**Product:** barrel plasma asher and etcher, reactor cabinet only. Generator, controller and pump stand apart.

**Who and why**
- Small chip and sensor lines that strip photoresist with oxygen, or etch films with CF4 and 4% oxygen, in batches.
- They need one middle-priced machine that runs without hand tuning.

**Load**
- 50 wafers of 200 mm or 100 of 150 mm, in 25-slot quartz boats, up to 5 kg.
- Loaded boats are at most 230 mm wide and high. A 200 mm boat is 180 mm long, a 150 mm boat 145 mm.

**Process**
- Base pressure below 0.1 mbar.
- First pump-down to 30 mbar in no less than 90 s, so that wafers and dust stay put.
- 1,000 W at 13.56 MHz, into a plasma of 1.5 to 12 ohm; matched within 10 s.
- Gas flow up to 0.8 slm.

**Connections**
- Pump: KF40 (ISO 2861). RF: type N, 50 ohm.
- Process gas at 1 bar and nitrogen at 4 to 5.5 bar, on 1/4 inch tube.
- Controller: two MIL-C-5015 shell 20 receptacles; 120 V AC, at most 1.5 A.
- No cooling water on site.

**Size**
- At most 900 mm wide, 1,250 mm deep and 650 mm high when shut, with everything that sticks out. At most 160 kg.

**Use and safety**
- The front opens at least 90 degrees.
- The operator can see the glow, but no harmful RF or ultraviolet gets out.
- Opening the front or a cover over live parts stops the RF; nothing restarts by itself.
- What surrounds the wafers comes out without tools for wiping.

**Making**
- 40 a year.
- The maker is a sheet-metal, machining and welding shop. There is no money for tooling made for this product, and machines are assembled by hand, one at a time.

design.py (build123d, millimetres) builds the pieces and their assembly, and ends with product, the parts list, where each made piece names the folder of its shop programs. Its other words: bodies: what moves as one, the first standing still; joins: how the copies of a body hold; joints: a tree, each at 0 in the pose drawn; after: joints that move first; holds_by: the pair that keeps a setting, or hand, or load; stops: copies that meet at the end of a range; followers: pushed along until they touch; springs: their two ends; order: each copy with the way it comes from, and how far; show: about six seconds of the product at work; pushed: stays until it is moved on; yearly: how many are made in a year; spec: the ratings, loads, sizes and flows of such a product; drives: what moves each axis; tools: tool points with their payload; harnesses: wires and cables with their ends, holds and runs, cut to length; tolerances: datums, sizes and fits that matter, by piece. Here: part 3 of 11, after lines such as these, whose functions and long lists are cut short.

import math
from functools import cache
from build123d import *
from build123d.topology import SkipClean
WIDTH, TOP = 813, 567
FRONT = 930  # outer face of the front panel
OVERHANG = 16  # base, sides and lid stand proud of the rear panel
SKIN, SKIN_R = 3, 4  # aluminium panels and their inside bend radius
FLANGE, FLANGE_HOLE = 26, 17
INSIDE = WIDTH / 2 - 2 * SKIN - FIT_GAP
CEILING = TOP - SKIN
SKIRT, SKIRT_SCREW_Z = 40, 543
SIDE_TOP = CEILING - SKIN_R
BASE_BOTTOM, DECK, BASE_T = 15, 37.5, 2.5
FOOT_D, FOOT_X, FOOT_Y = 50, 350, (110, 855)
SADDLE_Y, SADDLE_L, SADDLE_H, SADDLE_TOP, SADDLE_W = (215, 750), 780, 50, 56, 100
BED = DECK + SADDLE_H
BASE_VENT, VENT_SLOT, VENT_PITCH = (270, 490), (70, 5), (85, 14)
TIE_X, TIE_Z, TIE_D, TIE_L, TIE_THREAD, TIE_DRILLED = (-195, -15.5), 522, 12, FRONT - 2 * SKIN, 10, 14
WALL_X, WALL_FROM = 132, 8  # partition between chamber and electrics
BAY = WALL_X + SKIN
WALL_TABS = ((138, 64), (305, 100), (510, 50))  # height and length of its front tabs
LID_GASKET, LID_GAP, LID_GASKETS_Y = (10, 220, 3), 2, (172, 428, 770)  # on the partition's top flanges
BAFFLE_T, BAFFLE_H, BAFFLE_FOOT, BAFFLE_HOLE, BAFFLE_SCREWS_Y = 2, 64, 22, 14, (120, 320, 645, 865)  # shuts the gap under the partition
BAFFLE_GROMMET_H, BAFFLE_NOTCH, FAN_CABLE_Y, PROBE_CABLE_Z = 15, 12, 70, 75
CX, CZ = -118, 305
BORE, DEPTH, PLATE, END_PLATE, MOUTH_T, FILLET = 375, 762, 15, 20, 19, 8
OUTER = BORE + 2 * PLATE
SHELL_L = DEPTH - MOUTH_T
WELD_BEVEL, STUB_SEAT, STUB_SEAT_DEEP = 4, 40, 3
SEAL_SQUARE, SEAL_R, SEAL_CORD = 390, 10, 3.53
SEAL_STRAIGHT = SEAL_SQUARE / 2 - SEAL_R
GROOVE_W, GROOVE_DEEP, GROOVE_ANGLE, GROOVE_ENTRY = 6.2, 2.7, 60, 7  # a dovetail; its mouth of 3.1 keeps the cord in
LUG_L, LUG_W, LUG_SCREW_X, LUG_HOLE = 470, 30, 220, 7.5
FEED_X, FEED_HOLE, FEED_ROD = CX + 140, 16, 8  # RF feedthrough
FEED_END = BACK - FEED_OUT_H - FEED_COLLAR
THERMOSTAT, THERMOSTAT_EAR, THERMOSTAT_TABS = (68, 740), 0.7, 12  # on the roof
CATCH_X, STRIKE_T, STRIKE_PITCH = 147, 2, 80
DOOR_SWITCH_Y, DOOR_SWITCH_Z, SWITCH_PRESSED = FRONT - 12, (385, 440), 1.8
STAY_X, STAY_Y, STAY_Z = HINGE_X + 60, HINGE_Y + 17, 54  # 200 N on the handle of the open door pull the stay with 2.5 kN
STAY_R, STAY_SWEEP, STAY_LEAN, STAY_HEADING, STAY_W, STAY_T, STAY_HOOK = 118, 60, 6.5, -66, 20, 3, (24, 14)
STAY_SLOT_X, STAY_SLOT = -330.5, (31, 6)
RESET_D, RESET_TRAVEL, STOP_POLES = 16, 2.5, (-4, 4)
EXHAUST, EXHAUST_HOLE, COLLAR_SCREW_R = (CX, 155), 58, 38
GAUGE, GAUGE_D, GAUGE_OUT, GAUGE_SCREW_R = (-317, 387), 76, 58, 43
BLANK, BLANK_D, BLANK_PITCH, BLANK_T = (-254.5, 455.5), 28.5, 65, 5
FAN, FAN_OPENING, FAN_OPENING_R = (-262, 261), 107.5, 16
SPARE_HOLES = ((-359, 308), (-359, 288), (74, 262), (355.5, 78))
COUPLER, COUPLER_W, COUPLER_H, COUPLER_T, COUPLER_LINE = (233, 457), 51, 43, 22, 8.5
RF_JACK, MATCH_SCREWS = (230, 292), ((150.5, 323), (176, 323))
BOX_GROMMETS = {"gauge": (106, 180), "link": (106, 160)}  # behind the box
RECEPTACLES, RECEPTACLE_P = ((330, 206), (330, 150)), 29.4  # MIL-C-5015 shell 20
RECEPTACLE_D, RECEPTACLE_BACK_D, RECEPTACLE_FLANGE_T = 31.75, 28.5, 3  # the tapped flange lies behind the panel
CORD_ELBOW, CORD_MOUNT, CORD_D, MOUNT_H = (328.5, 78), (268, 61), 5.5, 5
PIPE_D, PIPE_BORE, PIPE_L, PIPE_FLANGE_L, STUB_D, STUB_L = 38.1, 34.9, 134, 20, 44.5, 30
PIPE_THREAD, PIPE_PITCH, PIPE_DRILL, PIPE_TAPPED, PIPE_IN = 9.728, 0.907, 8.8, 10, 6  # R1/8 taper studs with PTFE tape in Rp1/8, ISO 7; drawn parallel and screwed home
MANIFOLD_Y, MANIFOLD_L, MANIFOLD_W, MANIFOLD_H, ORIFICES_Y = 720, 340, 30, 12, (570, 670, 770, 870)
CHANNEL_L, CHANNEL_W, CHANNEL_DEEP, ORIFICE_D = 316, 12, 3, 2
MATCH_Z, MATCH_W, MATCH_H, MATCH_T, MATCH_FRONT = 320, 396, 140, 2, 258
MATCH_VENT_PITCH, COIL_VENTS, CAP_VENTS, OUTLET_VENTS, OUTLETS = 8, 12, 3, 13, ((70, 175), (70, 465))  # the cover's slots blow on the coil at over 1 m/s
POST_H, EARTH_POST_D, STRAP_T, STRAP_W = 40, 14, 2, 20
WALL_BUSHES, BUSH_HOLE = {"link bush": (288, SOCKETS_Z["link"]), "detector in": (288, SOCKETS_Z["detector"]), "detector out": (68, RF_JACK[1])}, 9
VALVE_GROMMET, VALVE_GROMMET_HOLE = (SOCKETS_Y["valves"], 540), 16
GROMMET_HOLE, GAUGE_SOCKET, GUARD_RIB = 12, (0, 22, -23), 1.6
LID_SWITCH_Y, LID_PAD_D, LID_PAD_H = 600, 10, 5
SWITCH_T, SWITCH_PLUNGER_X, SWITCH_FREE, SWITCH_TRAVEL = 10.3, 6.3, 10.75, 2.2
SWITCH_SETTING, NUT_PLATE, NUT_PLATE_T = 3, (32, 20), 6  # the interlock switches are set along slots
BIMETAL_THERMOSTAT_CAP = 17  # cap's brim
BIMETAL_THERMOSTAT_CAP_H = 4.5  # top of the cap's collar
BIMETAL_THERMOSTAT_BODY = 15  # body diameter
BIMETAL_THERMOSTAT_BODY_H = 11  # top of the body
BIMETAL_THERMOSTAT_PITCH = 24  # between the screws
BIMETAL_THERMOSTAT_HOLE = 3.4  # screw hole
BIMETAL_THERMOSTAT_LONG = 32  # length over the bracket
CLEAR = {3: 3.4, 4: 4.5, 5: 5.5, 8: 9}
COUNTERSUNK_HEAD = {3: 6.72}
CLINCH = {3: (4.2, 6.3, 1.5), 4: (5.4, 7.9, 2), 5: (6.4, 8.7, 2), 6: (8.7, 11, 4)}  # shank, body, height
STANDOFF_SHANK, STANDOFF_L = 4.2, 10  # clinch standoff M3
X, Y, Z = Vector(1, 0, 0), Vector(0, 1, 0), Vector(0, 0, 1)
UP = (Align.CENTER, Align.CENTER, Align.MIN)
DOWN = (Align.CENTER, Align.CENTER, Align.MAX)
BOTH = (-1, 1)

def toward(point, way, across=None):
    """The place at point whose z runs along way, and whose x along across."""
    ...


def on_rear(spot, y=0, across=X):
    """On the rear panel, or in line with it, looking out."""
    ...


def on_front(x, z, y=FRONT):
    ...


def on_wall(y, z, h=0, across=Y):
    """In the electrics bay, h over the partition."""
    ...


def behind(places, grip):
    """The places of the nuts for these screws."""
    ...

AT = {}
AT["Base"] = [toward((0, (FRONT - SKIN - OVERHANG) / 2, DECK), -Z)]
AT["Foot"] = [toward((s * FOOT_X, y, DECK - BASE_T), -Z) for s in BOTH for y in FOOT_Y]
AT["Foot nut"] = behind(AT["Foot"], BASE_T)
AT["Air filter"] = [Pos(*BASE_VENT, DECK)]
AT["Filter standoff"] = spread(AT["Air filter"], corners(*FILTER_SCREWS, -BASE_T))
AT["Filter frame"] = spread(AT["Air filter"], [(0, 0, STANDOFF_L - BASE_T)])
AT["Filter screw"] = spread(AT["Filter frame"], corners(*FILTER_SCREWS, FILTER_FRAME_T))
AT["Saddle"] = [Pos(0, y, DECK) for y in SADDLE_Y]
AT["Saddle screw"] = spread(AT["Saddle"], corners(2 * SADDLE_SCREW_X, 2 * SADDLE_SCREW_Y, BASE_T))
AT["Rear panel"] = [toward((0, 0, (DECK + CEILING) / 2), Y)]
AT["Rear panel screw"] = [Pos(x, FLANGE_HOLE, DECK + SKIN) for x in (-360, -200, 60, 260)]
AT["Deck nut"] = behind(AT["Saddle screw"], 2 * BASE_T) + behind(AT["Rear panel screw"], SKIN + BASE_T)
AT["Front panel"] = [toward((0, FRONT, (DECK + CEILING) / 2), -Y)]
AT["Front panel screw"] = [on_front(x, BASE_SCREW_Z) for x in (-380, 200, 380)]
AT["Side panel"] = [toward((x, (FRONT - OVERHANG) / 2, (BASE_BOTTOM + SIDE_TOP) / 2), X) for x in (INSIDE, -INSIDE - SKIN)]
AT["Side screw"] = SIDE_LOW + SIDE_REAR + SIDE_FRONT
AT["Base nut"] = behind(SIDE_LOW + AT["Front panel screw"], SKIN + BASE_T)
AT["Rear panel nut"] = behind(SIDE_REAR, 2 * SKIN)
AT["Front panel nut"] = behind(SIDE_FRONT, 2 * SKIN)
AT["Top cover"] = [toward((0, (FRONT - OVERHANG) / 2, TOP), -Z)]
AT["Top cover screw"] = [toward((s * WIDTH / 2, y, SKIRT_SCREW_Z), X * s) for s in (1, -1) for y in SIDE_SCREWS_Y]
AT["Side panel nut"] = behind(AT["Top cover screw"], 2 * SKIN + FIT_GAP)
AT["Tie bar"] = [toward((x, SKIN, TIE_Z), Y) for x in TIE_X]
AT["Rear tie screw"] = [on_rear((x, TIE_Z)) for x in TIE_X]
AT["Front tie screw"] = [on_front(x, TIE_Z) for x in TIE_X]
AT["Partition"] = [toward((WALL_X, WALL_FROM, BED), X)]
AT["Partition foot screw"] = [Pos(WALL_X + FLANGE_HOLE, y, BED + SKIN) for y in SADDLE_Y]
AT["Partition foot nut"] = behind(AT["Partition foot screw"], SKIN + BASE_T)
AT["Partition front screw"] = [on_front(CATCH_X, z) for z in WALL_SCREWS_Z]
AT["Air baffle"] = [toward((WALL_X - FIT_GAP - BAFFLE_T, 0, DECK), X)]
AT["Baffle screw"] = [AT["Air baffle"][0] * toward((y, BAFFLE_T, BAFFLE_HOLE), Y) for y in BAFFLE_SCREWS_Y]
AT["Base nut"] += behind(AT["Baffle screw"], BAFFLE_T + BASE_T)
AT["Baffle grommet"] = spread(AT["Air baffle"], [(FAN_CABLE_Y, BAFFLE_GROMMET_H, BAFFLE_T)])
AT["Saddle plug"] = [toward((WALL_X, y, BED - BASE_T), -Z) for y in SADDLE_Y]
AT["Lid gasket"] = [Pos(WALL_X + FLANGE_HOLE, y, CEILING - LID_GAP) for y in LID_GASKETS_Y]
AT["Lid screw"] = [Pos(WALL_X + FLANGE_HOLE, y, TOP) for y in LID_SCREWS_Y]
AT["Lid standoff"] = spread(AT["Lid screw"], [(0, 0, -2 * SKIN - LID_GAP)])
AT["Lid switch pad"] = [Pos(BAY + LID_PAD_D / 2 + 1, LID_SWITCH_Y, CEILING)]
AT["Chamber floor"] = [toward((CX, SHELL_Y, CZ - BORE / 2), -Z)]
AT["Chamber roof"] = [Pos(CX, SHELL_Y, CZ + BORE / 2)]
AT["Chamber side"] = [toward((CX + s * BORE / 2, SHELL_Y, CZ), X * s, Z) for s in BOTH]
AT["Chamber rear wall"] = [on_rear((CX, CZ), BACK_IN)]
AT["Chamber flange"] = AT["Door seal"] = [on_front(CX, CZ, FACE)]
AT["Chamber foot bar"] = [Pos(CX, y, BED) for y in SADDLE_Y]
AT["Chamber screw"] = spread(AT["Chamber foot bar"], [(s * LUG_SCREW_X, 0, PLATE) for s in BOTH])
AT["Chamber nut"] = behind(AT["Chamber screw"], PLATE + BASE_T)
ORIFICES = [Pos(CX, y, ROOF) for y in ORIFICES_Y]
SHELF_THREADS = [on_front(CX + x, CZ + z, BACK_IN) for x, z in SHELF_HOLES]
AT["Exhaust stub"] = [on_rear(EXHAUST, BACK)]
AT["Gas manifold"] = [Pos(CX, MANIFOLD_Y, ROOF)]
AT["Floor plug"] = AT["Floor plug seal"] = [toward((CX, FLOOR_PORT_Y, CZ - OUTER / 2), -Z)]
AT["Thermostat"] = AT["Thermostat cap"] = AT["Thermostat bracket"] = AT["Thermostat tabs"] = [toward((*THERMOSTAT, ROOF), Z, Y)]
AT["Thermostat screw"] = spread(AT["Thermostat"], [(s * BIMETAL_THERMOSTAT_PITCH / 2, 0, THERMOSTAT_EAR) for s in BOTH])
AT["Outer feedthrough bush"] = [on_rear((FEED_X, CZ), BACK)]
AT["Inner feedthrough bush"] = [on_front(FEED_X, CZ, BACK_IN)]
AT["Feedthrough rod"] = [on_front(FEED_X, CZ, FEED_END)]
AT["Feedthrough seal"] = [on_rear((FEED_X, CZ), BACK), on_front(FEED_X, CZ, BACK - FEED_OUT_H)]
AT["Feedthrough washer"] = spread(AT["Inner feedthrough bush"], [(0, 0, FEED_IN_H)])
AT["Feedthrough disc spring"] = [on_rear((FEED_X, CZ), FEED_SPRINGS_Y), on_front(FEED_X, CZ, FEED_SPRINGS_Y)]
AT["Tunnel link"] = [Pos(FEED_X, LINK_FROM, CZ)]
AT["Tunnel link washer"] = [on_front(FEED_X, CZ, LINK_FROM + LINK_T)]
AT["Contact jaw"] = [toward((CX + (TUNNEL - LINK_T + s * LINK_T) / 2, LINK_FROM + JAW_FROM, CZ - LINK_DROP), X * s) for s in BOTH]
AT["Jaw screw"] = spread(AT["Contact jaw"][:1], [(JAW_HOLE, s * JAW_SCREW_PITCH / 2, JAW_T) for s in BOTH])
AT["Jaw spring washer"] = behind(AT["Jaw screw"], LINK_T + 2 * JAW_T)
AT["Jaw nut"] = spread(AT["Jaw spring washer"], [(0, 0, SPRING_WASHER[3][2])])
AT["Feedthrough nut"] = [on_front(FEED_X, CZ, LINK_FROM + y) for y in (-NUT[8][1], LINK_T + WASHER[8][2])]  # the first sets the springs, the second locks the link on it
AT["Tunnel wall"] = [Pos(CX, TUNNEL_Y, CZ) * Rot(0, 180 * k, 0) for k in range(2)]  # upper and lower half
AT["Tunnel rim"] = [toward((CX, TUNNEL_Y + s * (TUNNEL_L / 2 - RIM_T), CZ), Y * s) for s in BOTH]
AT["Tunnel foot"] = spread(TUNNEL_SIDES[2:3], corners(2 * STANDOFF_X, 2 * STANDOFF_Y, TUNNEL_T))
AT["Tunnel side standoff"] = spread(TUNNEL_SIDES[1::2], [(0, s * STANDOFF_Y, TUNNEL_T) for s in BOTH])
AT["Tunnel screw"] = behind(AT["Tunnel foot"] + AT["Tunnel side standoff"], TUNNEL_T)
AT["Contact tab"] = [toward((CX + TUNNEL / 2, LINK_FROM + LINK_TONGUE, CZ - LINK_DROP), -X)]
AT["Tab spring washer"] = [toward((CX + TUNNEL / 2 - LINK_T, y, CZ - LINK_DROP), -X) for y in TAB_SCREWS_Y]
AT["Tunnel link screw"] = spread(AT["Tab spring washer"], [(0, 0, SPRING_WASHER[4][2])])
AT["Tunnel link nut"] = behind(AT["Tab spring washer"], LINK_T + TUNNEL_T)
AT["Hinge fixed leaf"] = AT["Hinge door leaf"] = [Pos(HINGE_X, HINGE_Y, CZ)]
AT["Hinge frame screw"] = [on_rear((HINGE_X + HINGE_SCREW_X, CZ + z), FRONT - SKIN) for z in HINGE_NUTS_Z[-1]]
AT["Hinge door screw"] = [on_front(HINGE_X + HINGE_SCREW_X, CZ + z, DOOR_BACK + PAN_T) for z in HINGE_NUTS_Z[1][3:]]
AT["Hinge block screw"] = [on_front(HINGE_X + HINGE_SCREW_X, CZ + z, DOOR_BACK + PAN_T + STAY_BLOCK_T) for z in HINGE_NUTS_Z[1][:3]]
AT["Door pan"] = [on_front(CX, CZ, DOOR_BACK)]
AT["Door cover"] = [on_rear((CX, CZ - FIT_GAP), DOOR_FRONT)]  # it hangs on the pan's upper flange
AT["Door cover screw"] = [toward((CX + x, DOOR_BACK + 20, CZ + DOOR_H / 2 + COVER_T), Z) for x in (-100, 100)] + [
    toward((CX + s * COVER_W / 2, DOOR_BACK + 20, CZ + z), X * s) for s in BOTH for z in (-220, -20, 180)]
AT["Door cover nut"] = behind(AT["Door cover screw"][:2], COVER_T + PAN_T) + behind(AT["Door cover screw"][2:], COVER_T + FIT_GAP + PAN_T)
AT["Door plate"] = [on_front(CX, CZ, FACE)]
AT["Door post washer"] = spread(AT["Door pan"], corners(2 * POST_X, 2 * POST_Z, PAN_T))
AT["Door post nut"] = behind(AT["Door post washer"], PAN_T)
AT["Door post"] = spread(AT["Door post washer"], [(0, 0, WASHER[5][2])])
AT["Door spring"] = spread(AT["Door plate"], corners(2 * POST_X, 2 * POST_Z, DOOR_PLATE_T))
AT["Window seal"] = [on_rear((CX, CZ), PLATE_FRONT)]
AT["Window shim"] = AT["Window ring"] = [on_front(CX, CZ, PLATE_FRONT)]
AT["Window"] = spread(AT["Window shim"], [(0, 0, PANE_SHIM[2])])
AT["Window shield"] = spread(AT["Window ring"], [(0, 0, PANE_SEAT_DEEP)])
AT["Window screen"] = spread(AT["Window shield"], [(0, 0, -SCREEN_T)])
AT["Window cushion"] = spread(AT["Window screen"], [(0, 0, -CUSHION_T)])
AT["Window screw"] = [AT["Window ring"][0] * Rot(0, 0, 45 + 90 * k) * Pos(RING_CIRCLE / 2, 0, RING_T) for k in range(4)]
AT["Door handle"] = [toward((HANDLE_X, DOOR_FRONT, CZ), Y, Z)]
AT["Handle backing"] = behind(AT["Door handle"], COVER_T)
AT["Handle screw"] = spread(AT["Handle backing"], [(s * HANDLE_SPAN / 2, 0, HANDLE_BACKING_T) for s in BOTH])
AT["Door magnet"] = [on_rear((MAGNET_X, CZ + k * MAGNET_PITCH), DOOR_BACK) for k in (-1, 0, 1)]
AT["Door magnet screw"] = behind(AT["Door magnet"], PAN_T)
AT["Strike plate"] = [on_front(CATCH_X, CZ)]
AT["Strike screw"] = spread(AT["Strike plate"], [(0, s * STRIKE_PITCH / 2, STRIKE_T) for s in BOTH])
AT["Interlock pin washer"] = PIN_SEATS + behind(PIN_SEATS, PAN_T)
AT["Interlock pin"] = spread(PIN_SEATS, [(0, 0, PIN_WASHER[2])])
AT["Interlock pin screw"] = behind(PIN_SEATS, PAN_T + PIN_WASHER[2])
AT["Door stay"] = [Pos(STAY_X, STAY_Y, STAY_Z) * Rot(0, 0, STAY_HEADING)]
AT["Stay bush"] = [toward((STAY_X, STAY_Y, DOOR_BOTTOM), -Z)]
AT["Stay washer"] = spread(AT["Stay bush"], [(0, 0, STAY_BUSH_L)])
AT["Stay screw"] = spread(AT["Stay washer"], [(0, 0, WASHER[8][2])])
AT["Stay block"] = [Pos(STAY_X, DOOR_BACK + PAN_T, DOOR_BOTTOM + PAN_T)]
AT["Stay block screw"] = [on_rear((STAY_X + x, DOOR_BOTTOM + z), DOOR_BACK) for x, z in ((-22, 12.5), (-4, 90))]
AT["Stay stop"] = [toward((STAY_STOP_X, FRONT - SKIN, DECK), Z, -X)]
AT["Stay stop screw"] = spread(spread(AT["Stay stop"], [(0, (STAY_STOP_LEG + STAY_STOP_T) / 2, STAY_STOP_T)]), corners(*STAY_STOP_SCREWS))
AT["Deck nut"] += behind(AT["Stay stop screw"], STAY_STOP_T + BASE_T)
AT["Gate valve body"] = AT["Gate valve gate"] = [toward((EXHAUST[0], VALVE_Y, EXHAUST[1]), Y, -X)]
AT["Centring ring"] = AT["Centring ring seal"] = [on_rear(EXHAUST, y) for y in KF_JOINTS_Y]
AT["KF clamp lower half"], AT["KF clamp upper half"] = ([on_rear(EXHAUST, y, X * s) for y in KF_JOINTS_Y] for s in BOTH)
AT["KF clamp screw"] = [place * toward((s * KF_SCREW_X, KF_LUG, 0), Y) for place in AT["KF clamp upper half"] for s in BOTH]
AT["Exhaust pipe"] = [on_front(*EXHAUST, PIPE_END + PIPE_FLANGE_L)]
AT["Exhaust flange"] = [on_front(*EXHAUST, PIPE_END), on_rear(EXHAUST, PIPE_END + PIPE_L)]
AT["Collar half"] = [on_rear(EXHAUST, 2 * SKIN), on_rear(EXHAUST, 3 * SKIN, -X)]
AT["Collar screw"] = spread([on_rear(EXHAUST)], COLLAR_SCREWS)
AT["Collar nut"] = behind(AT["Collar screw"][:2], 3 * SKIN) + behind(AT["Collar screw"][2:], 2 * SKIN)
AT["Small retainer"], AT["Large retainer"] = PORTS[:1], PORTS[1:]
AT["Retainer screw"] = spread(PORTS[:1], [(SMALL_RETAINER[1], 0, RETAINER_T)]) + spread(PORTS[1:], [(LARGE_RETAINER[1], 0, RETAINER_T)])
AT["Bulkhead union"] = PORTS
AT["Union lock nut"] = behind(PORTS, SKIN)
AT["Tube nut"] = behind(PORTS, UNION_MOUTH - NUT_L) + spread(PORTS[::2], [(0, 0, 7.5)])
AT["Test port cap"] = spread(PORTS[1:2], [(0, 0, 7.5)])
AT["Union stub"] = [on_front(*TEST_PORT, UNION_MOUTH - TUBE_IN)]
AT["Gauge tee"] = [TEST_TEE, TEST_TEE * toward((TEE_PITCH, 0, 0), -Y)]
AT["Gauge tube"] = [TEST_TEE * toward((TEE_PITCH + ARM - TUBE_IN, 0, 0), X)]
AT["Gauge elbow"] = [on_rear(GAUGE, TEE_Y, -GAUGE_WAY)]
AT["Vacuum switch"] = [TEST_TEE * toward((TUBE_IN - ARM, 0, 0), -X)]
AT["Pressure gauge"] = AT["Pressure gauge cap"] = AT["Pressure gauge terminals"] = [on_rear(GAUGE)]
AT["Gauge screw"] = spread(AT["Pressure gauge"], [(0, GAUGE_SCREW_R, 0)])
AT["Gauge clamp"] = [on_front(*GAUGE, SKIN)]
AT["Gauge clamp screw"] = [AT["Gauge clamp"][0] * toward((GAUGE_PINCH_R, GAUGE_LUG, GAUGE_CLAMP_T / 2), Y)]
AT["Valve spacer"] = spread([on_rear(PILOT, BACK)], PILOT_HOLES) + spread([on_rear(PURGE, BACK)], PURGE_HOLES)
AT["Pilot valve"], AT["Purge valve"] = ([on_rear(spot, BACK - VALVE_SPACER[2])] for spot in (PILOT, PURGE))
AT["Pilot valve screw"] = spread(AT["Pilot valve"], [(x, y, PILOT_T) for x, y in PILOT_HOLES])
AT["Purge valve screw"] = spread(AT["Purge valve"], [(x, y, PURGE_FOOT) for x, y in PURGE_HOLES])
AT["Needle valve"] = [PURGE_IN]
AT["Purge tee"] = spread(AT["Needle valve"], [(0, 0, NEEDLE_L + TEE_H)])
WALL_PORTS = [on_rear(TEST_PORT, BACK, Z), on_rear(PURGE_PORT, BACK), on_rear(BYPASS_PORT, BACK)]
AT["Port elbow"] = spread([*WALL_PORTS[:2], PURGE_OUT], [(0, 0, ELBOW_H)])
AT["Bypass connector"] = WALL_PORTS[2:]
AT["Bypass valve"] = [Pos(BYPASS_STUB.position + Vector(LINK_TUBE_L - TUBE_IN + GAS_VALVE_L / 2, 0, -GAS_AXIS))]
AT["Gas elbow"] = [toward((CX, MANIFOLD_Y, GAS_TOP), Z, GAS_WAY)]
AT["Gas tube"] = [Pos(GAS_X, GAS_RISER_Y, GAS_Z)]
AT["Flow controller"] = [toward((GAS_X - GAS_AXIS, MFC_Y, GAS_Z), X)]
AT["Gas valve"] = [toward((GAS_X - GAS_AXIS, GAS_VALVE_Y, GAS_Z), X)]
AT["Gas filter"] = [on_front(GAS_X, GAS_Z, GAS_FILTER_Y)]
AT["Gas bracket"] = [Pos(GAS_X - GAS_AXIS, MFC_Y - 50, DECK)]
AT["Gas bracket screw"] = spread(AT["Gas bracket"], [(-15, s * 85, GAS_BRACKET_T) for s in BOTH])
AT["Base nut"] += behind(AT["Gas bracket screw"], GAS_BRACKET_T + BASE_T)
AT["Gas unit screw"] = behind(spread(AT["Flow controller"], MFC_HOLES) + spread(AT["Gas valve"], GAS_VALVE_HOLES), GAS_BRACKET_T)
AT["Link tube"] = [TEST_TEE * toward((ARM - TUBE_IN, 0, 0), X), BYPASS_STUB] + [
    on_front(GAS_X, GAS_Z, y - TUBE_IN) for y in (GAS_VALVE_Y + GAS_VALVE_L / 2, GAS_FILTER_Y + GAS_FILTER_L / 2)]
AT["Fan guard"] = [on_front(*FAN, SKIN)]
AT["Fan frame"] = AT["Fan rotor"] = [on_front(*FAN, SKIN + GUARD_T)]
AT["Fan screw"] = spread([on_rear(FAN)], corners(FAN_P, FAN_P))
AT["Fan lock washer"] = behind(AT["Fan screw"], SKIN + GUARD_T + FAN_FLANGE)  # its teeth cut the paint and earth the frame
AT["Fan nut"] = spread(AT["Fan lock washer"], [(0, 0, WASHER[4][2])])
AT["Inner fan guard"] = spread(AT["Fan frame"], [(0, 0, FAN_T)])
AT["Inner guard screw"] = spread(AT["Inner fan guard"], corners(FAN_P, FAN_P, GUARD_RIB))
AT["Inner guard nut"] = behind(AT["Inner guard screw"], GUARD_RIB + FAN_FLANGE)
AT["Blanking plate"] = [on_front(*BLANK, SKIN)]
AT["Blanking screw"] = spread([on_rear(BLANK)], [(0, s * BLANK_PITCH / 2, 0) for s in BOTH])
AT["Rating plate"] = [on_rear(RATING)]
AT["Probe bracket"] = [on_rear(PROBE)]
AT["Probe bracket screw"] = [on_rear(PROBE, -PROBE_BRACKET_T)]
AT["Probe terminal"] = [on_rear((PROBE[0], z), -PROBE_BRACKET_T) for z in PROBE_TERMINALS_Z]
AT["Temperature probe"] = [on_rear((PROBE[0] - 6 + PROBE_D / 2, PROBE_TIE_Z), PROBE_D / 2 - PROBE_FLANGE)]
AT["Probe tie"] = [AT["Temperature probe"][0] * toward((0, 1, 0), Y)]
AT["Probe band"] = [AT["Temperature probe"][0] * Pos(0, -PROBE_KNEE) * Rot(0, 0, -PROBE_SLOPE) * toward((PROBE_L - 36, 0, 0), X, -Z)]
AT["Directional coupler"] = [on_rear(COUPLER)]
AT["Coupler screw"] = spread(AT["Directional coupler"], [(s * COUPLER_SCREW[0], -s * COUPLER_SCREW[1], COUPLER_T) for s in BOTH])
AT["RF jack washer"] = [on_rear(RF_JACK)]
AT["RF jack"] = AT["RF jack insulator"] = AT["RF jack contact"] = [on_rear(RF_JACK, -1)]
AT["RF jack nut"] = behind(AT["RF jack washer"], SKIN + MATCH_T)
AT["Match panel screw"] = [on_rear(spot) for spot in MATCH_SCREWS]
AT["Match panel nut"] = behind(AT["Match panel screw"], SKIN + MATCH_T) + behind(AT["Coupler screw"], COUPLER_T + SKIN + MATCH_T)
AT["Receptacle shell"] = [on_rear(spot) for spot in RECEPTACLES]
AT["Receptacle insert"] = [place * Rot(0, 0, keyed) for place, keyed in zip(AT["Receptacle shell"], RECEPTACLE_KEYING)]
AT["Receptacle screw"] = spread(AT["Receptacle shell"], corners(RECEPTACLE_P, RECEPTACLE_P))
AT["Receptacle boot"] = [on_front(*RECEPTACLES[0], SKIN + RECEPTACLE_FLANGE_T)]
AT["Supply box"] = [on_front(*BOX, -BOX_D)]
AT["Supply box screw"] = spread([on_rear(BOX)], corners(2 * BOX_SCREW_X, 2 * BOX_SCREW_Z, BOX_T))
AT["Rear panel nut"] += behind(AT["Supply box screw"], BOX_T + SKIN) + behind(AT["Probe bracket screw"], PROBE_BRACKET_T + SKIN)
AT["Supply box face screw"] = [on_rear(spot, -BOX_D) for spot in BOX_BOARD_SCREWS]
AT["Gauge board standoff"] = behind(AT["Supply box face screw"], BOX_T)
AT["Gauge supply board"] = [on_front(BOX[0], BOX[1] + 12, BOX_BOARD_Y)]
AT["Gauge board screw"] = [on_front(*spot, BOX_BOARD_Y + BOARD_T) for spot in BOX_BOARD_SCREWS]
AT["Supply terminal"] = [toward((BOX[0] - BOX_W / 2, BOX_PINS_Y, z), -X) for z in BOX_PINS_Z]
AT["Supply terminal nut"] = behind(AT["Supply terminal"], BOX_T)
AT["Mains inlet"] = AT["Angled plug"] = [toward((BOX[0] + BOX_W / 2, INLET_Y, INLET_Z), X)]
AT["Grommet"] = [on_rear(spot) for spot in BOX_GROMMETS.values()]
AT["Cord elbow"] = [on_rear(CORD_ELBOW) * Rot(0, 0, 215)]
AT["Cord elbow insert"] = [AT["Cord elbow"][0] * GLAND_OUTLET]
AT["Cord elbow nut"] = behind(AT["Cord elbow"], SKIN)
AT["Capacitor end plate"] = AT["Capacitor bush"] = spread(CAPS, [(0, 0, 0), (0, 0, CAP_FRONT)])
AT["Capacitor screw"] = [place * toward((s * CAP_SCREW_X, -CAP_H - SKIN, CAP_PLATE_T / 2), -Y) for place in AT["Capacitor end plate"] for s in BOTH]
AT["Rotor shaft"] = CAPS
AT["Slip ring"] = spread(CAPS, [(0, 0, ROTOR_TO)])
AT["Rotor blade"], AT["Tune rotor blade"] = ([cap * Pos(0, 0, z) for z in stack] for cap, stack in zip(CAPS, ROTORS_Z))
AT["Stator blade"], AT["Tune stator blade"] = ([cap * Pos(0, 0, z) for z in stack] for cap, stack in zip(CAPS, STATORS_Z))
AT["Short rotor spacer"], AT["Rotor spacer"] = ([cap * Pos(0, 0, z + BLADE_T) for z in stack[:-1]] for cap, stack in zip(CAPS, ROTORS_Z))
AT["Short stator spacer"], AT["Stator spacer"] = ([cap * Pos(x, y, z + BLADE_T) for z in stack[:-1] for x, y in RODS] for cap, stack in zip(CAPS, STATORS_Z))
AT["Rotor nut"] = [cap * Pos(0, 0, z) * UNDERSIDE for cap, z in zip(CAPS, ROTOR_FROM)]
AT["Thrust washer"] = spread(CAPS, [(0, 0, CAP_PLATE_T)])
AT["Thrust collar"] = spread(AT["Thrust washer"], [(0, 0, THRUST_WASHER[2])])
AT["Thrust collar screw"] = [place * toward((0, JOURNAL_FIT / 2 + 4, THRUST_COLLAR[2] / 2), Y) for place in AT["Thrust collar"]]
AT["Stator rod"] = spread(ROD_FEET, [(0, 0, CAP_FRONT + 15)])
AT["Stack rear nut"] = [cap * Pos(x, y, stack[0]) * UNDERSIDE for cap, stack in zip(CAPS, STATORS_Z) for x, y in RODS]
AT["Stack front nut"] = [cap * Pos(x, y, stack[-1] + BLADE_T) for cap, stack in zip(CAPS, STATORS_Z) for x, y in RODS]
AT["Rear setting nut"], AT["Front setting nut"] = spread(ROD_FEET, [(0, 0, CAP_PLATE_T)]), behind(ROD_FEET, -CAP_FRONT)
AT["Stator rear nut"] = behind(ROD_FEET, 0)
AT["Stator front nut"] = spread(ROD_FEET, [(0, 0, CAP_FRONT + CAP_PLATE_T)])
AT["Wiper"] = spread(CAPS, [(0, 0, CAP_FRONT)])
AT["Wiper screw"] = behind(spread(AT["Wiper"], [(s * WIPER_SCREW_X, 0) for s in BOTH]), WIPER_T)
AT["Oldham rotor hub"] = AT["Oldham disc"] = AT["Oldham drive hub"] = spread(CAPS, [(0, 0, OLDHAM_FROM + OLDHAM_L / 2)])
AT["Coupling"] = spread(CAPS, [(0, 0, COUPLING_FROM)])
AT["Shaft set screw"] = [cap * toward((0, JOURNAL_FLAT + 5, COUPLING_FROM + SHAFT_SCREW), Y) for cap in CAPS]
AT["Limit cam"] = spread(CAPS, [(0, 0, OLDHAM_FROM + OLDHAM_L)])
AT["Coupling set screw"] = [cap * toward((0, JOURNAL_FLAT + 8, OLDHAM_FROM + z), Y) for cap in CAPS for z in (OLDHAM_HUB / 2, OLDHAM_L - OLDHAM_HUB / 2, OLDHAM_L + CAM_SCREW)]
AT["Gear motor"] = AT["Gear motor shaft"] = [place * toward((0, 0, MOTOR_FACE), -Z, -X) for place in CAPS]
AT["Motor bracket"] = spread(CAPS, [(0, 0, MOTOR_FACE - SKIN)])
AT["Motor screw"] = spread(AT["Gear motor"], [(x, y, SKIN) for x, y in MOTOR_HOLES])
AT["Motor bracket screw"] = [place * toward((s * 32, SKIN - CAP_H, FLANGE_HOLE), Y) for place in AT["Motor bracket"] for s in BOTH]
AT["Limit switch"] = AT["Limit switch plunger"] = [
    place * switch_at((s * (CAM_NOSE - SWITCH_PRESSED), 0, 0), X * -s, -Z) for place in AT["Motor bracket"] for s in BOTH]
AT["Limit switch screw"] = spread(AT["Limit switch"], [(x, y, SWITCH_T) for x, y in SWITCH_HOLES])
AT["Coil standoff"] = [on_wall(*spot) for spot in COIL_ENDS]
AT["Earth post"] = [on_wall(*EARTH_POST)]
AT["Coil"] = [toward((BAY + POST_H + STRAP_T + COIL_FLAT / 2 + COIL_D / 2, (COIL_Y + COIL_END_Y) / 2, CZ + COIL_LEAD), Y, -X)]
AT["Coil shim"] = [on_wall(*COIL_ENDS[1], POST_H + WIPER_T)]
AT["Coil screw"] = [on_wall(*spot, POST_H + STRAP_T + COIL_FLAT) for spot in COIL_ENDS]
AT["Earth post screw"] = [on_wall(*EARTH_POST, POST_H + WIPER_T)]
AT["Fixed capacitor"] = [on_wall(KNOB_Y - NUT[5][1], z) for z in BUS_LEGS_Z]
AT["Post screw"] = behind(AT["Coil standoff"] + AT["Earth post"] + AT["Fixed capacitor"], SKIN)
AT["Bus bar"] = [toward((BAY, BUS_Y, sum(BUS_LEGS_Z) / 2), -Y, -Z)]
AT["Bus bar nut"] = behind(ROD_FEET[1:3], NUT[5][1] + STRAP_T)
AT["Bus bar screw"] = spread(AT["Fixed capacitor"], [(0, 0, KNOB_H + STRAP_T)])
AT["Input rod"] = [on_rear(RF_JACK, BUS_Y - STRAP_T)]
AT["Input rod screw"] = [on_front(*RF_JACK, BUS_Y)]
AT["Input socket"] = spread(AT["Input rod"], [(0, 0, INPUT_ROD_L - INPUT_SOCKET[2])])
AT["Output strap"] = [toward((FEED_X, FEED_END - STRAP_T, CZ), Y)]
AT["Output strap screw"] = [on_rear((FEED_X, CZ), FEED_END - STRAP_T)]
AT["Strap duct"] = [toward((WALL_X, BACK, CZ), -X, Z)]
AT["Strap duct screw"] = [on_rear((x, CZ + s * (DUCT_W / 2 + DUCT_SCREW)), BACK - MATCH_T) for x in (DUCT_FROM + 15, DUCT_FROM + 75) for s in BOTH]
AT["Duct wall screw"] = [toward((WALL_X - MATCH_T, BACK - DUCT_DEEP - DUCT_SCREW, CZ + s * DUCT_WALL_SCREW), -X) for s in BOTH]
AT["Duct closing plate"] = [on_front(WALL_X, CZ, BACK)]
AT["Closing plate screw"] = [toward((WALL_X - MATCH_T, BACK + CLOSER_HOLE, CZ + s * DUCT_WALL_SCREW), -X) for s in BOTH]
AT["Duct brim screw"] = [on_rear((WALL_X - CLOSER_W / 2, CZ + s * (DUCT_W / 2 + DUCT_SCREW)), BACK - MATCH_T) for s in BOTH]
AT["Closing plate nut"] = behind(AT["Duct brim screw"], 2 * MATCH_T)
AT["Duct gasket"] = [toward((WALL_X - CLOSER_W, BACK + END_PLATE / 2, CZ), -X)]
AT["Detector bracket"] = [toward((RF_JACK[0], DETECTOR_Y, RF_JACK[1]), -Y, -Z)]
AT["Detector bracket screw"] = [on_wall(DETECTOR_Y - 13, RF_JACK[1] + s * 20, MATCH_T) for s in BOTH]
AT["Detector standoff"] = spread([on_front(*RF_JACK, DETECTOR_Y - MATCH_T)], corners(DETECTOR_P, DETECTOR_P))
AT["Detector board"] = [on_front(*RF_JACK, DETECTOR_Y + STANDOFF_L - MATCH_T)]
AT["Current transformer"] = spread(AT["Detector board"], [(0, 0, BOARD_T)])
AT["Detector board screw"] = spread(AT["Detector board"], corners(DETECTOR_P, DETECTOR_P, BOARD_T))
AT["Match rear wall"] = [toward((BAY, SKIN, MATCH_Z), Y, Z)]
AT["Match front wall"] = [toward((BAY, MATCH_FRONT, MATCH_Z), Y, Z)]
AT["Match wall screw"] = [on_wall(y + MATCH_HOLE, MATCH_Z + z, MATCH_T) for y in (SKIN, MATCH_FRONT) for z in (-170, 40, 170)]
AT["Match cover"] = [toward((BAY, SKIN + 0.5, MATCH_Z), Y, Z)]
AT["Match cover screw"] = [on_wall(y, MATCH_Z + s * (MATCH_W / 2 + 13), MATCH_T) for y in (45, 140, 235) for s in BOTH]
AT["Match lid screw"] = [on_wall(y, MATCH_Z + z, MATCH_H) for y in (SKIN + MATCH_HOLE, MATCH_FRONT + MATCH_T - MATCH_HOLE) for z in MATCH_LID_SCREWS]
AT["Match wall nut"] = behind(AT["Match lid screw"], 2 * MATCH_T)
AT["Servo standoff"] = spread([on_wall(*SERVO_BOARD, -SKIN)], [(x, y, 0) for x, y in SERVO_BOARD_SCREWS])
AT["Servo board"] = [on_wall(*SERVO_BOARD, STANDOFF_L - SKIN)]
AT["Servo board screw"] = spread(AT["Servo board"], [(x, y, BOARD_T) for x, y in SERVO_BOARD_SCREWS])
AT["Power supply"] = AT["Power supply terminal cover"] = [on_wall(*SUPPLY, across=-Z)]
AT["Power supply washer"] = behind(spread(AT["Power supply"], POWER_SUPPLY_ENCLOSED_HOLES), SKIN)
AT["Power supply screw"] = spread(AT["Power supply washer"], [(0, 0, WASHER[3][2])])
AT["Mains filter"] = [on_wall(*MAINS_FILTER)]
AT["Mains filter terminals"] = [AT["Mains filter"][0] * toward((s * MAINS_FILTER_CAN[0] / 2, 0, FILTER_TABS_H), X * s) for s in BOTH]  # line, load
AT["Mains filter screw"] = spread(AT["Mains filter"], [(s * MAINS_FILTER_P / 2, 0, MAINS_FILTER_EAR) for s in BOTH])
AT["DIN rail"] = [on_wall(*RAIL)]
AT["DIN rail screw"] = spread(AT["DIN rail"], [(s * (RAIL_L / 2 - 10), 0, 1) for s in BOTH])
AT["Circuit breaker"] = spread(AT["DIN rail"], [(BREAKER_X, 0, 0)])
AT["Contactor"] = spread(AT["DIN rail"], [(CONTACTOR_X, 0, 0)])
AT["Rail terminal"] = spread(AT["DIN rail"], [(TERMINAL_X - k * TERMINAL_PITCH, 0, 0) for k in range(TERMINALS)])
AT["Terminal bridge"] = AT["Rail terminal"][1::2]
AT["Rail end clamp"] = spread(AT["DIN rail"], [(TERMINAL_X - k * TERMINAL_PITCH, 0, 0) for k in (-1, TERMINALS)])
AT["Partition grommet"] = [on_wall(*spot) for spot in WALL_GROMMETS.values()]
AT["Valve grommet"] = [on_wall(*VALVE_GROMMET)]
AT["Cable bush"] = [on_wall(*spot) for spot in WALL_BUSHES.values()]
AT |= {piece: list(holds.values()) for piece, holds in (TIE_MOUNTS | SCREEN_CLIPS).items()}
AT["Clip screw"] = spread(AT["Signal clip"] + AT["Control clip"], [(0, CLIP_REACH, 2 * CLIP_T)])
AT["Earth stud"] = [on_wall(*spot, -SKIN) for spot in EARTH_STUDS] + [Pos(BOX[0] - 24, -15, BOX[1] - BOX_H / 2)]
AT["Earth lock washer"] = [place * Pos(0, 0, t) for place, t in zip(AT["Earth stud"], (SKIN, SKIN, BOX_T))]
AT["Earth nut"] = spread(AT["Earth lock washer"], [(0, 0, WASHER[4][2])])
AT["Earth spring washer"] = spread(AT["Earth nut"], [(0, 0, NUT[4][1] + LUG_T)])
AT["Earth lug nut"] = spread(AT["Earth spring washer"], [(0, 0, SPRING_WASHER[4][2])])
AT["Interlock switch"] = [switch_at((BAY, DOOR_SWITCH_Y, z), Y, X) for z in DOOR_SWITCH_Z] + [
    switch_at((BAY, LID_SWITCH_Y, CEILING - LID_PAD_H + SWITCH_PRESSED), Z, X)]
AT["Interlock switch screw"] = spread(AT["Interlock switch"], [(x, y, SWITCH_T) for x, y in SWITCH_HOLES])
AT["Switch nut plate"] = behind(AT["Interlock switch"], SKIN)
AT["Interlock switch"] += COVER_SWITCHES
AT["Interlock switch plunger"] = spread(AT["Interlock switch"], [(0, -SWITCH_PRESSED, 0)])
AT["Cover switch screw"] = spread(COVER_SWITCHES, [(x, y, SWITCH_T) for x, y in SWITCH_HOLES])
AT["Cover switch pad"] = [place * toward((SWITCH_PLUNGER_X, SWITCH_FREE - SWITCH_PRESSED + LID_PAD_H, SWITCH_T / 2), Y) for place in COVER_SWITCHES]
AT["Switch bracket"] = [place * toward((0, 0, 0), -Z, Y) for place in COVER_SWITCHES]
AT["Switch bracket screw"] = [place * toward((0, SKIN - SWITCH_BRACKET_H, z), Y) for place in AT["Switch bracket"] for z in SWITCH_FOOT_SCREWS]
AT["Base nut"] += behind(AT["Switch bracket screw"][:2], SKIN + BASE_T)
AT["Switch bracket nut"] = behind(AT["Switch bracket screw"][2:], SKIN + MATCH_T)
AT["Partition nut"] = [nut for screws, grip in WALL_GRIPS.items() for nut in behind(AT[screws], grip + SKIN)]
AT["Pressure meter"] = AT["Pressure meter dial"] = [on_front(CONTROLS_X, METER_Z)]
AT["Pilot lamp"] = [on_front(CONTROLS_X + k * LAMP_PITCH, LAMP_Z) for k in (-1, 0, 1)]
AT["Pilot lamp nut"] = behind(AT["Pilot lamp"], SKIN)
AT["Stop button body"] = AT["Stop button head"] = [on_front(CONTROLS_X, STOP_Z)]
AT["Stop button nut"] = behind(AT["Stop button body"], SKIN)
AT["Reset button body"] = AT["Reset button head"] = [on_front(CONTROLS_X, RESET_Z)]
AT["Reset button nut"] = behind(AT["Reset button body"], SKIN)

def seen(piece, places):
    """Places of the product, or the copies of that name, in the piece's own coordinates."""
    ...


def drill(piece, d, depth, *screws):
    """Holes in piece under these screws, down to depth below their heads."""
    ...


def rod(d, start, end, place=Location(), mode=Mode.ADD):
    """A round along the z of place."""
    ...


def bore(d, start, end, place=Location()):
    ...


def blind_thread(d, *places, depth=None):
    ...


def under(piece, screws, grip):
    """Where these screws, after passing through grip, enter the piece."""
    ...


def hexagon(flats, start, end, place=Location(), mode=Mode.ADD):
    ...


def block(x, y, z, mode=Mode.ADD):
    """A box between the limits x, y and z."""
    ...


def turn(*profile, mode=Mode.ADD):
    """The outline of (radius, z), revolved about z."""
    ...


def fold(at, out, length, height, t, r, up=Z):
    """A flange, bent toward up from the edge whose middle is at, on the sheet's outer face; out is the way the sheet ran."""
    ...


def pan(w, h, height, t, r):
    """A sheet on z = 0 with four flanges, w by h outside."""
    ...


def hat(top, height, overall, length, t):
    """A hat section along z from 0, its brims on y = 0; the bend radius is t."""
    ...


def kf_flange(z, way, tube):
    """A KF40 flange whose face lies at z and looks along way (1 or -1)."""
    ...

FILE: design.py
@cache
def make_saddle():
    with BuildPart() as section:
        hat(SADDLE_TOP, SADDLE_H, SADDLE_W, SADDLE_L, BASE_T)
    with BuildPart() as saddle:
        add(toward((-SADDLE_L / 2, 0, 0), X) * section.part)
        drill("Saddle", CLEAR[5] + 0.5, BASE_T, "Saddle screw")
        drill("Saddle", CLINCH[6][0], BASE_T, "Chamber nut")
        drill("Saddle", CLINCH[5][0], BASE_T, "Partition foot nut")
    return saddle.part

@cache
def make_rear_panel():
    me = "Rear panel"
    with BuildPart() as panel:
        pan(2 * INSIDE, CEILING - DECK, FLANGE, SKIN, SKIN_R)
        with BuildSketch(*seen(me, [on_rear(FAN)])):
            RectangleRounded(FAN_OPENING, FAN_OPENING, FAN_OPENING_R)
        with BuildSketch(*seen(me, "Collar screw")):  # the collar follows the pipe's height
            with Locations((0, 3)):
                SlotCenterToCenter(6, CLEAR[4], rotation=90)
        extrude(amount=-SKIN, mode=Mode.SUBTRACT)
        for d, spots in ((EXHAUST_HOLE, [EXHAUST]), (GAUGE_D + 1, [GAUGE]), (BLANK_D, [BLANK]), (RECEPTACLE_D + 0.45, RECEPTACLES),
                         (16.2, [RF_JACK, CORD_ELBOW]), (GROMMET_HOLE, BOX_GROMMETS.values()), (CLEAR[3], SPARE_HOLES)):
            drill(me, d, SKIN, [on_rear(spot) for spot in spots])
        drill(me, 11.5, SKIN, "Bulkhead union")
        drill(me, CLEAR[5] + 0.5, SKIN, "Rear panel screw")
        drill(me, CLINCH[4][0], SKIN, "Rear panel nut")
        drill(me, CLEAR[4], SKIN, "Fan screw", "Rear tie screw", "Blanking screw")
        drill(me, CLEAR[3], COUPLER_T + SKIN, "Gauge screw", "Match panel screw", "Coupler screw", "Receptacle screw")
        drill(me, 4, 2 * SKIN, "Probe terminal")  # M4
        drill(me, 3, 2 * SKIN, "Retainer screw")  # M3
    return panel.part


@cache
def make_front_panel():
    me, bend, half = "Front panel", SKIN + SKIN_R, (CEILING - DECK) / 2
    with BuildPart() as panel:
        block((bend - INSIDE, INSIDE - bend), (BASE_BOTTOM - DECK - half, half - bend), (0, SKIN))
        fold((0, half - bend, 0), Y, 2 * (INSIDE - bend), FLANGE, SKIN, SKIN_R)
        for s in BOTH:
            fold((s * (INSIDE - bend), -3, 0), X * s, 2 * (half - bend + 3), FLANGE, SKIN, SKIN_R)
        with BuildSketch(*seen(me, [on_front(CX, CZ)])):
            Rectangle(OUTER + 2, OUTER + 2)
        with BuildSketch(*seen(me, [on_front(STAY_SLOT_X, STAY_Z + STAY_T / 2)])):
            Rectangle(*STAY_SLOT)
        with BuildSketch(*seen(me, "Pressure meter")):
            Rectangle(68, 68)
        extrude(amount=-SKIN, mode=Mode.SUBTRACT)
        drill(me, CLEAR[4], SKIN + STRIKE_T, "Front panel screw", "Front tie screw", "Partition front screw", "Strike screw", "Hinge frame screw")
        drill(me, CLINCH[4][0], SKIN, "Front panel nut")
        drill(me, 10, SKIN, [on_front(BAY + SWITCH_T / 2, z) for z in DOOR_SWITCH_Z])
        drill(me, 12.2, SKIN, "Pilot lamp")
        drill(me, 22.3, SKIN, "Stop button body")
        drill(me, RESET_D + 0.2, SKIN, "Reset button body")
    return panel.part


@cache
def make_side_panel():
    with BuildPart() as panel:
        with BuildSketch():
            RectangleRounded(FRONT + OVERHANG, SIDE_TOP - BASE_BOTTOM, 2)
        extrude(amount=SKIN)
        drill("Side panel", CLEAR[4] + 0.5, SKIN, "Side screw")
        drill("Side panel", CLINCH[4][0], SKIN, "Side panel nut")
    return panel.part


@cache
def make_top_cover():
    flat = WIDTH - 2 * (SKIN + SKIN_R)
    with BuildPart() as cover:
        Box(flat, FRONT + OVERHANG, SKIN, align=UP)
        for s in BOTH:
            fold((s * flat / 2, 0, 0), X * s, FRONT + OVERHANG, SKIRT, SKIN, SKIN_R)
        fillet(cover.edges().filter_by(Axis.X).group_by(Axis.Z)[-1], 3)
        drill("Top cover", CLEAR[4] + 0.5, SKIN, "Top cover screw")
        with Locations(*seen("Top cover", "Lid screw")):
            CounterSinkHole(CLEAR[3] / 2, COUNTERSUNK_HEAD[3] / 2, SKIN, 90)
    return cover.part


@cache
def make_lid_switch_pad():
    with BuildPart() as pad:
        Cone(0.42 * LID_PAD_D, LID_PAD_D / 2, LID_PAD_H, align=DOWN)
    return pad.part


@cache
def make_tie_bar():
    with BuildPart() as bar:
        rod(TIE_D, 0, TIE_L)
        for end in (Location(), toward((0, 0, TIE_L), -Z)):
            bore(4, 0, TIE_THREAD, end)  # M4
            bore(3.3, 0, TIE_DRILLED - 1, end)
    return bar.part


@cache
def make_partition():
    me, bend = "Partition", SKIN + SKIN_R
    length, height, switch = FRONT - SKIN - bend - WALL_FROM, CEILING - LID_GAP - BED, LID_SWITCH_Y - WALL_FROM
    with BuildPart() as wall:
        block((0, length), (bend, height - bend), (0, SKIN))
        block((switch - 26, switch + 14), (bend, height + LID_GAP / 2), (0, SKIN))  # upstand for the cover's switch
        fold((length / 2, bend, 0), -Y, length, FLANGE, SKIN, SKIN_R)
        for start, end in ((FLANGE, switch - 32), (switch + 45, length - FLANGE)):
            fold(((start + end) / 2, height - bend, 0), Y, end - start, FLANGE, SKIN, SKIN_R)
        for z, tab in WALL_TABS:
            fold((length, z - BED, 0), X, tab, FLANGE, SKIN, SKIN_R)
        with BuildSketch(*seen(me, [on_wall(FEED_END - STRAP_T, CZ)])):  # the output strap's window
            RectangleRounded(21, 2 * STRAP_W, 8)
        with BuildSketch(*seen(me, [on_wall(*spot) for spot in OUTLETS])):  # cooling air leaves the matching network
            with GridLocations(0, MATCH_VENT_PITCH, 1, OUTLET_VENTS):
                SlotOverall(*VENT_SLOT)
        with BuildSketch(*under(me, "Interlock switch screw", SWITCH_T)):
            SlotCenterToCenter(SWITCH_SETTING, CLEAR[3], rotation=90)
        extrude(amount=-SKIN, mode=Mode.SUBTRACT)
        drill(me, CLEAR[5] + 0.5, SKIN, "Partition foot screw")
        drill(me, CLEAR[4], SKIN, "Capacitor screw", "Post screw")
        drill(me, CLEAR[3], SKIN, "Power supply washer")
        drill(me, STANDOFF_SHANK, SKIN, behind(AT["Servo standoff"] + AT["Lid standoff"], 0))
        drill(me, 4, SKIN, behind(AT["Earth stud"], 0))
        drill(me, GROMMET_HOLE, SKIN, "Partition grommet")
        drill(me, VALVE_GROMMET_HOLE, SKIN, "Valve grommet")
        drill(me, BUSH_HOLE, SKIN, "Cable bush")
        drill(me, CLINCH[4][0], SKIN, "Partition nut")
    return wall.part


@cache
def make_air_baffle():
    t, end, brim = BAFFLE_T, FRONT - SKIN - 1, SADDLE_W / 2 + 2
    with BuildPart() as baffle:  # laps the partition's back, so that the fan draws its air through the matching network
        with BuildSketch():
            with Locations((WALL_FROM, 2 * t)):
                Rectangle(end - WALL_FROM, BAFFLE_H - 2 * t, align=Align.MIN)
            with Locations(*[(y, 0) for y in SADDLE_Y]):
                RectangleRounded(SADDLE_TOP + 2, 2 * SADDLE_H + 2, 2 * BASE_T, mode=Mode.SUBTRACT)
            with Locations((WALL_FROM, PROBE_CABLE_Z - DECK)):
                SlotOverall(2 * BAFFLE_NOTCH, BAFFLE_NOTCH, mode=Mode.SUBTRACT)
        extrude(amount=t)
        for start, stop in zip((FLANGE + 2, *[y + brim for y in SADDLE_Y]), (*[y - brim for y in SADDLE_Y], end)):
            fold(((start + stop) / 2, 2 * t, 0), -Y, stop - start, BAFFLE_FOOT, t, t)
        drill("Air baffle", CLEAR[4] + 1, t, "Baffle screw")
        drill("Air baffle", GROMMET_HOLE, t, "Baffle grommet")
    return baffle.part


@cache
def make_foot():
    with BuildPart() as foot:
        turn((0, 0), (FOOT_D / 2, 0), (FOOT_D / 2 - 3, DECK - BASE_T), (0, DECK - BASE_T))
        fillet(foot.edges().filter_by(GeomType.CIRCLE).sort_by(Axis.Z)[-1], 3)
        rod(6, -8, 0)
    return foot.part


# Chamber and tunnel

def shell_plate(width, *ways):
    """A wall of the chamber. The edges of its outer face that run along these ways are bevelled for the welds."""
    with BuildPart() as plate:
        Box(width, SHELL_L, PLATE, align=UP)
        chamfer([edge for way in ways for edge in plate.edges().group_by(Axis.Z)[-1].filter_by(way)], WELD_BEVEL)
    return plate.part


@cache
def make_chamber_floor():
    with BuildPart() as floor:
        add(shell_plate(OUTER, Axis.X))
        drill("Chamber floor", 8, PLATE, "Floor plug")  # M8 spare port
    return floor.part


@cache
def make_chamber_roof():
    with BuildPart() as roof:
        add(shell_plate(OUTER, Axis.X))
        drill("Chamber roof", ORIFICE_D, PLATE, ORIFICES)
        blind_thread(3, *under("Chamber roof", "Thermostat screw", THERMOSTAT_EAR))
    return roof.part


@cache
def make_chamber_side():
    return shell_plate(BORE, Axis.X, Axis.Y)


@cache
def make_chamber_rear_wall():
    me = "Chamber rear wall"
    with BuildPart() as wall:
        Box(OUTER, OUTER, END_PLATE, align=UP)
        drill(me, PIPE_BORE, END_PLATE, "Exhaust stub")
        drill(me, STUB_SEAT, STUB_SEAT_DEEP, "Exhaust stub")
        drill(me, FEED_HOLE, END_PLATE, "Outer feedthrough bush")
        drill(me, PIPE_DRILL, END_PLATE, WALL_PORTS)
        drill(me, PIPE_THREAD, PIPE_TAPPED, WALL_PORTS)  # Rp1/8
        blind_thread(4, *under(me, "Strap duct screw", MATCH_T))
        blind_thread(3, *seen(me, "Valve spacer"))
        blind_thread(5, *seen(me, SHELF_THREADS))
    return wall.part


def door_seal_ring(section, mode=Mode.ADD):
    """The section, standing on the groove's floor, led round the chamber's mouth on z = 0."""
    with BuildSketch(mode=Mode.PRIVATE) as square:
        RectangleRounded(SEAL_SQUARE, SEAL_SQUARE, SEAL_R)
    sweep(toward((SEAL_SQUARE / 2, SEAL_STRAIGHT, -GROOVE_DEEP), -Y) * section, square.wire(), mode=mode)


@cache
def make_chamber_flange():
    with BuildPart() as flange:
        Box(OUTER, OUTER, MOUTH_T, align=DOWN)
        with BuildSketch() as mouth:
            Rectangle(BORE, BORE)
            chamfer(mouth.vertices(), FILLET)
            fillet(mouth.vertices(), 6)
        extrude(amount=-MOUTH_T, mode=Mode.SUBTRACT)
        with BuildSketch(mode=Mode.PRIVATE) as groove:
            Trapezoid(GROOVE_W, GROOVE_DEEP, GROOVE_ANGLE, align=(Align.CENTER, Align.MIN))
        door_seal_ring(groove.sketch, Mode.SUBTRACT)
        with BuildSketch(mode=Mode.PRIVATE) as corner:
            SlotArc(Edge.make_circle(SEAL_R, Plane((SEAL_STRAIGHT, SEAL_STRAIGHT)), 0, 90), GROOVE_ENTRY)
        with BuildSketch():  # the corners are plain: they let the cutter in and out, and a pick under the cord
            with PolarLocations(0, 4):
                add(corner.sketch)
        extrude(amount=-GROOVE_DEEP, mode=Mode.SUBTRACT)
    return flange.part


@cache
def make_door_seal():
    with BuildSketch() as cord:
        Circle(SEAL_CORD / 2, align=(Align.CENTER, Align.MIN))
    with BuildPart() as seal:
        door_seal_ring(cord.sketch)
    return seal.part


@cache
def make_chamber_foot_bar():
    with BuildPart() as bar:  # its ends also take the slings
        Box(LUG_L, LUG_W, PLATE, align=UP)
        drill("Chamber foot bar", LUG_HOLE, PLATE, "Chamber screw")
    return bar.part


@cache
def make_exhaust_stub():
    with BuildPart() as stub:
        rod(STUB_SEAT - 0.2, 0.2 - STUB_SEAT_DEEP, 0)
        rod(STUB_D, 0, STUB_L)
        kf_flange(STUB_L, 1, STUB_D)
        bore(PIPE_BORE, -STUB_SEAT_DEEP, STUB_L)
    return stub.part


@cache
def make_gas_manifold():
    with BuildPart() as manifold:
        Box(MANIFOLD_W, MANIFOLD_L, MANIFOLD_H, align=UP)
        with BuildSketch():
            SlotOverall(CHANNEL_L, CHANNEL_W, rotation=90)
        extrude(amount=CHANNEL_DEEP, mode=Mode.SUBTRACT)
        bore(PIPE_THREAD, 0, MANIFOLD_H)  # Rp1/8
    return manifold.part


@cache
def make_floor_plug():
    with BuildPart() as plug:
        rod(8, -8, 1)
        rod(14, 1, 4)
        hexagon(10, 4, 9)
    return plug.part


def spade_tabs(pitch, z):
    """Two tabs 6.3 x 0.8."""
    with Locations(*[(s * pitch / 2, 0, z) for s in BOTH]):
        Box(0.8, 6.3, 9, align=UP)


@cache
def make_bimetal_thermostat_body():
    with BuildPart() as body:
        with Locations((0, 0, 0.6)):
            Cylinder(BIMETAL_THERMOSTAT_BODY / 2 - 0.5, BIMETAL_THERMOSTAT_BODY_H - 0.6, align=(Align.CENTER, Align.CENTER, Align.MIN))
        with Locations((0, 0, BIMETAL_THERMOSTAT_CAP_H)):
            Cylinder(BIMETAL_THERMOSTAT_BODY / 2, BIMETAL_THERMOSTAT_BODY_H - BIMETAL_THERMOSTAT_CAP_H, align=(Align.CENTER, Align.CENTER, Align.MIN))
        fillet(body.edges().group_by(Axis.Z)[-1], 0.4)
        with Locations((0, 0, BIMETAL_THERMOSTAT_BODY_H)):
            Box(1.6, BIMETAL_THERMOSTAT_BODY - 2, 3, align=(Align.CENTER, Align.CENTER, Align.CENTER))  # the rib between the tabs
    return body.part


def make_bimetal_thermostat_cap():
    with BuildPart() as cap:
        Cylinder(BIMETAL_THERMOSTAT_CAP / 2, 1.5, align=(Align.CENTER, Align.CENTER, Align.MIN))
        fillet(cap.edges().group_by(Axis.Z)[0], 0.5)
        Cylinder(BIMETAL_THERMOSTAT_BODY / 2 - 0.1, BIMETAL_THERMOSTAT_CAP_H, align=(Align.CENTER, Align.CENTER, Align.MIN))  # the collar, crimped on the body
        with Locations((0, 0, 0.6)):
            Cylinder(BIMETAL_THERMOSTAT_BODY / 2 - 0.5, BIMETAL_THERMOSTAT_CAP_H, align=(Align.CENTER, Align.CENTER, Align.MIN), mode=Mode.SUBTRACT)
    return cap.part


def make_bimetal_thermostat_bracket():
    a, b, c = BIMETAL_THERMOSTAT_CAP / 2 + 0.1, BIMETAL_THERMOSTAT_CAP / 2 + 0.3, BIMETAL_THERMOSTAT_LONG / 2
    with BuildPart() as bracket:
        with BuildSketch(Plane.XZ):  # seen from the side: the ring lies on the brim, the ears step down to the surface
            with BuildLine():
                Polyline((-c, 0.1), (-b, 0.1), (-a, 1.5), (a, 1.5), (b, 0.1), (c, 0.1), (c, 0.7), (b + 0.45, 0.7), (a + 0.45, 2.1), (-a - 0.45, 2.1), (-b - 0.45, 0.7), (-c, 0.7), close=True)
            make_face()
        extrude(amount=15, both=True)
        with BuildSketch():
            with BuildSketch(mode=Mode.PRIVATE) as rounds:
                Circle(BIMETAL_THERMOSTAT_CAP / 2 + 1.6)
                with Locations((-BIMETAL_THERMOSTAT_PITCH / 2, 0), (BIMETAL_THERMOSTAT_PITCH / 2, 0)):
                    Circle((BIMETAL_THERMOSTAT_LONG - BIMETAL_THERMOSTAT_PITCH) / 2)
            make_hull(rounds.sketch.edges())
            Circle(BIMETAL_THERMOSTAT_BODY / 2 + 0.1, mode=Mode.SUBTRACT)
            with Locations((-BIMETAL_THERMOSTAT_PITCH / 2, 0), (BIMETAL_THERMOSTAT_PITCH / 2, 0)):
                Circle(BIMETAL_THERMOSTAT_HOLE / 2, mode=Mode.SUBTRACT)
        extrude(amount=5, mode=Mode.INTERSECT)
    return bracket.part
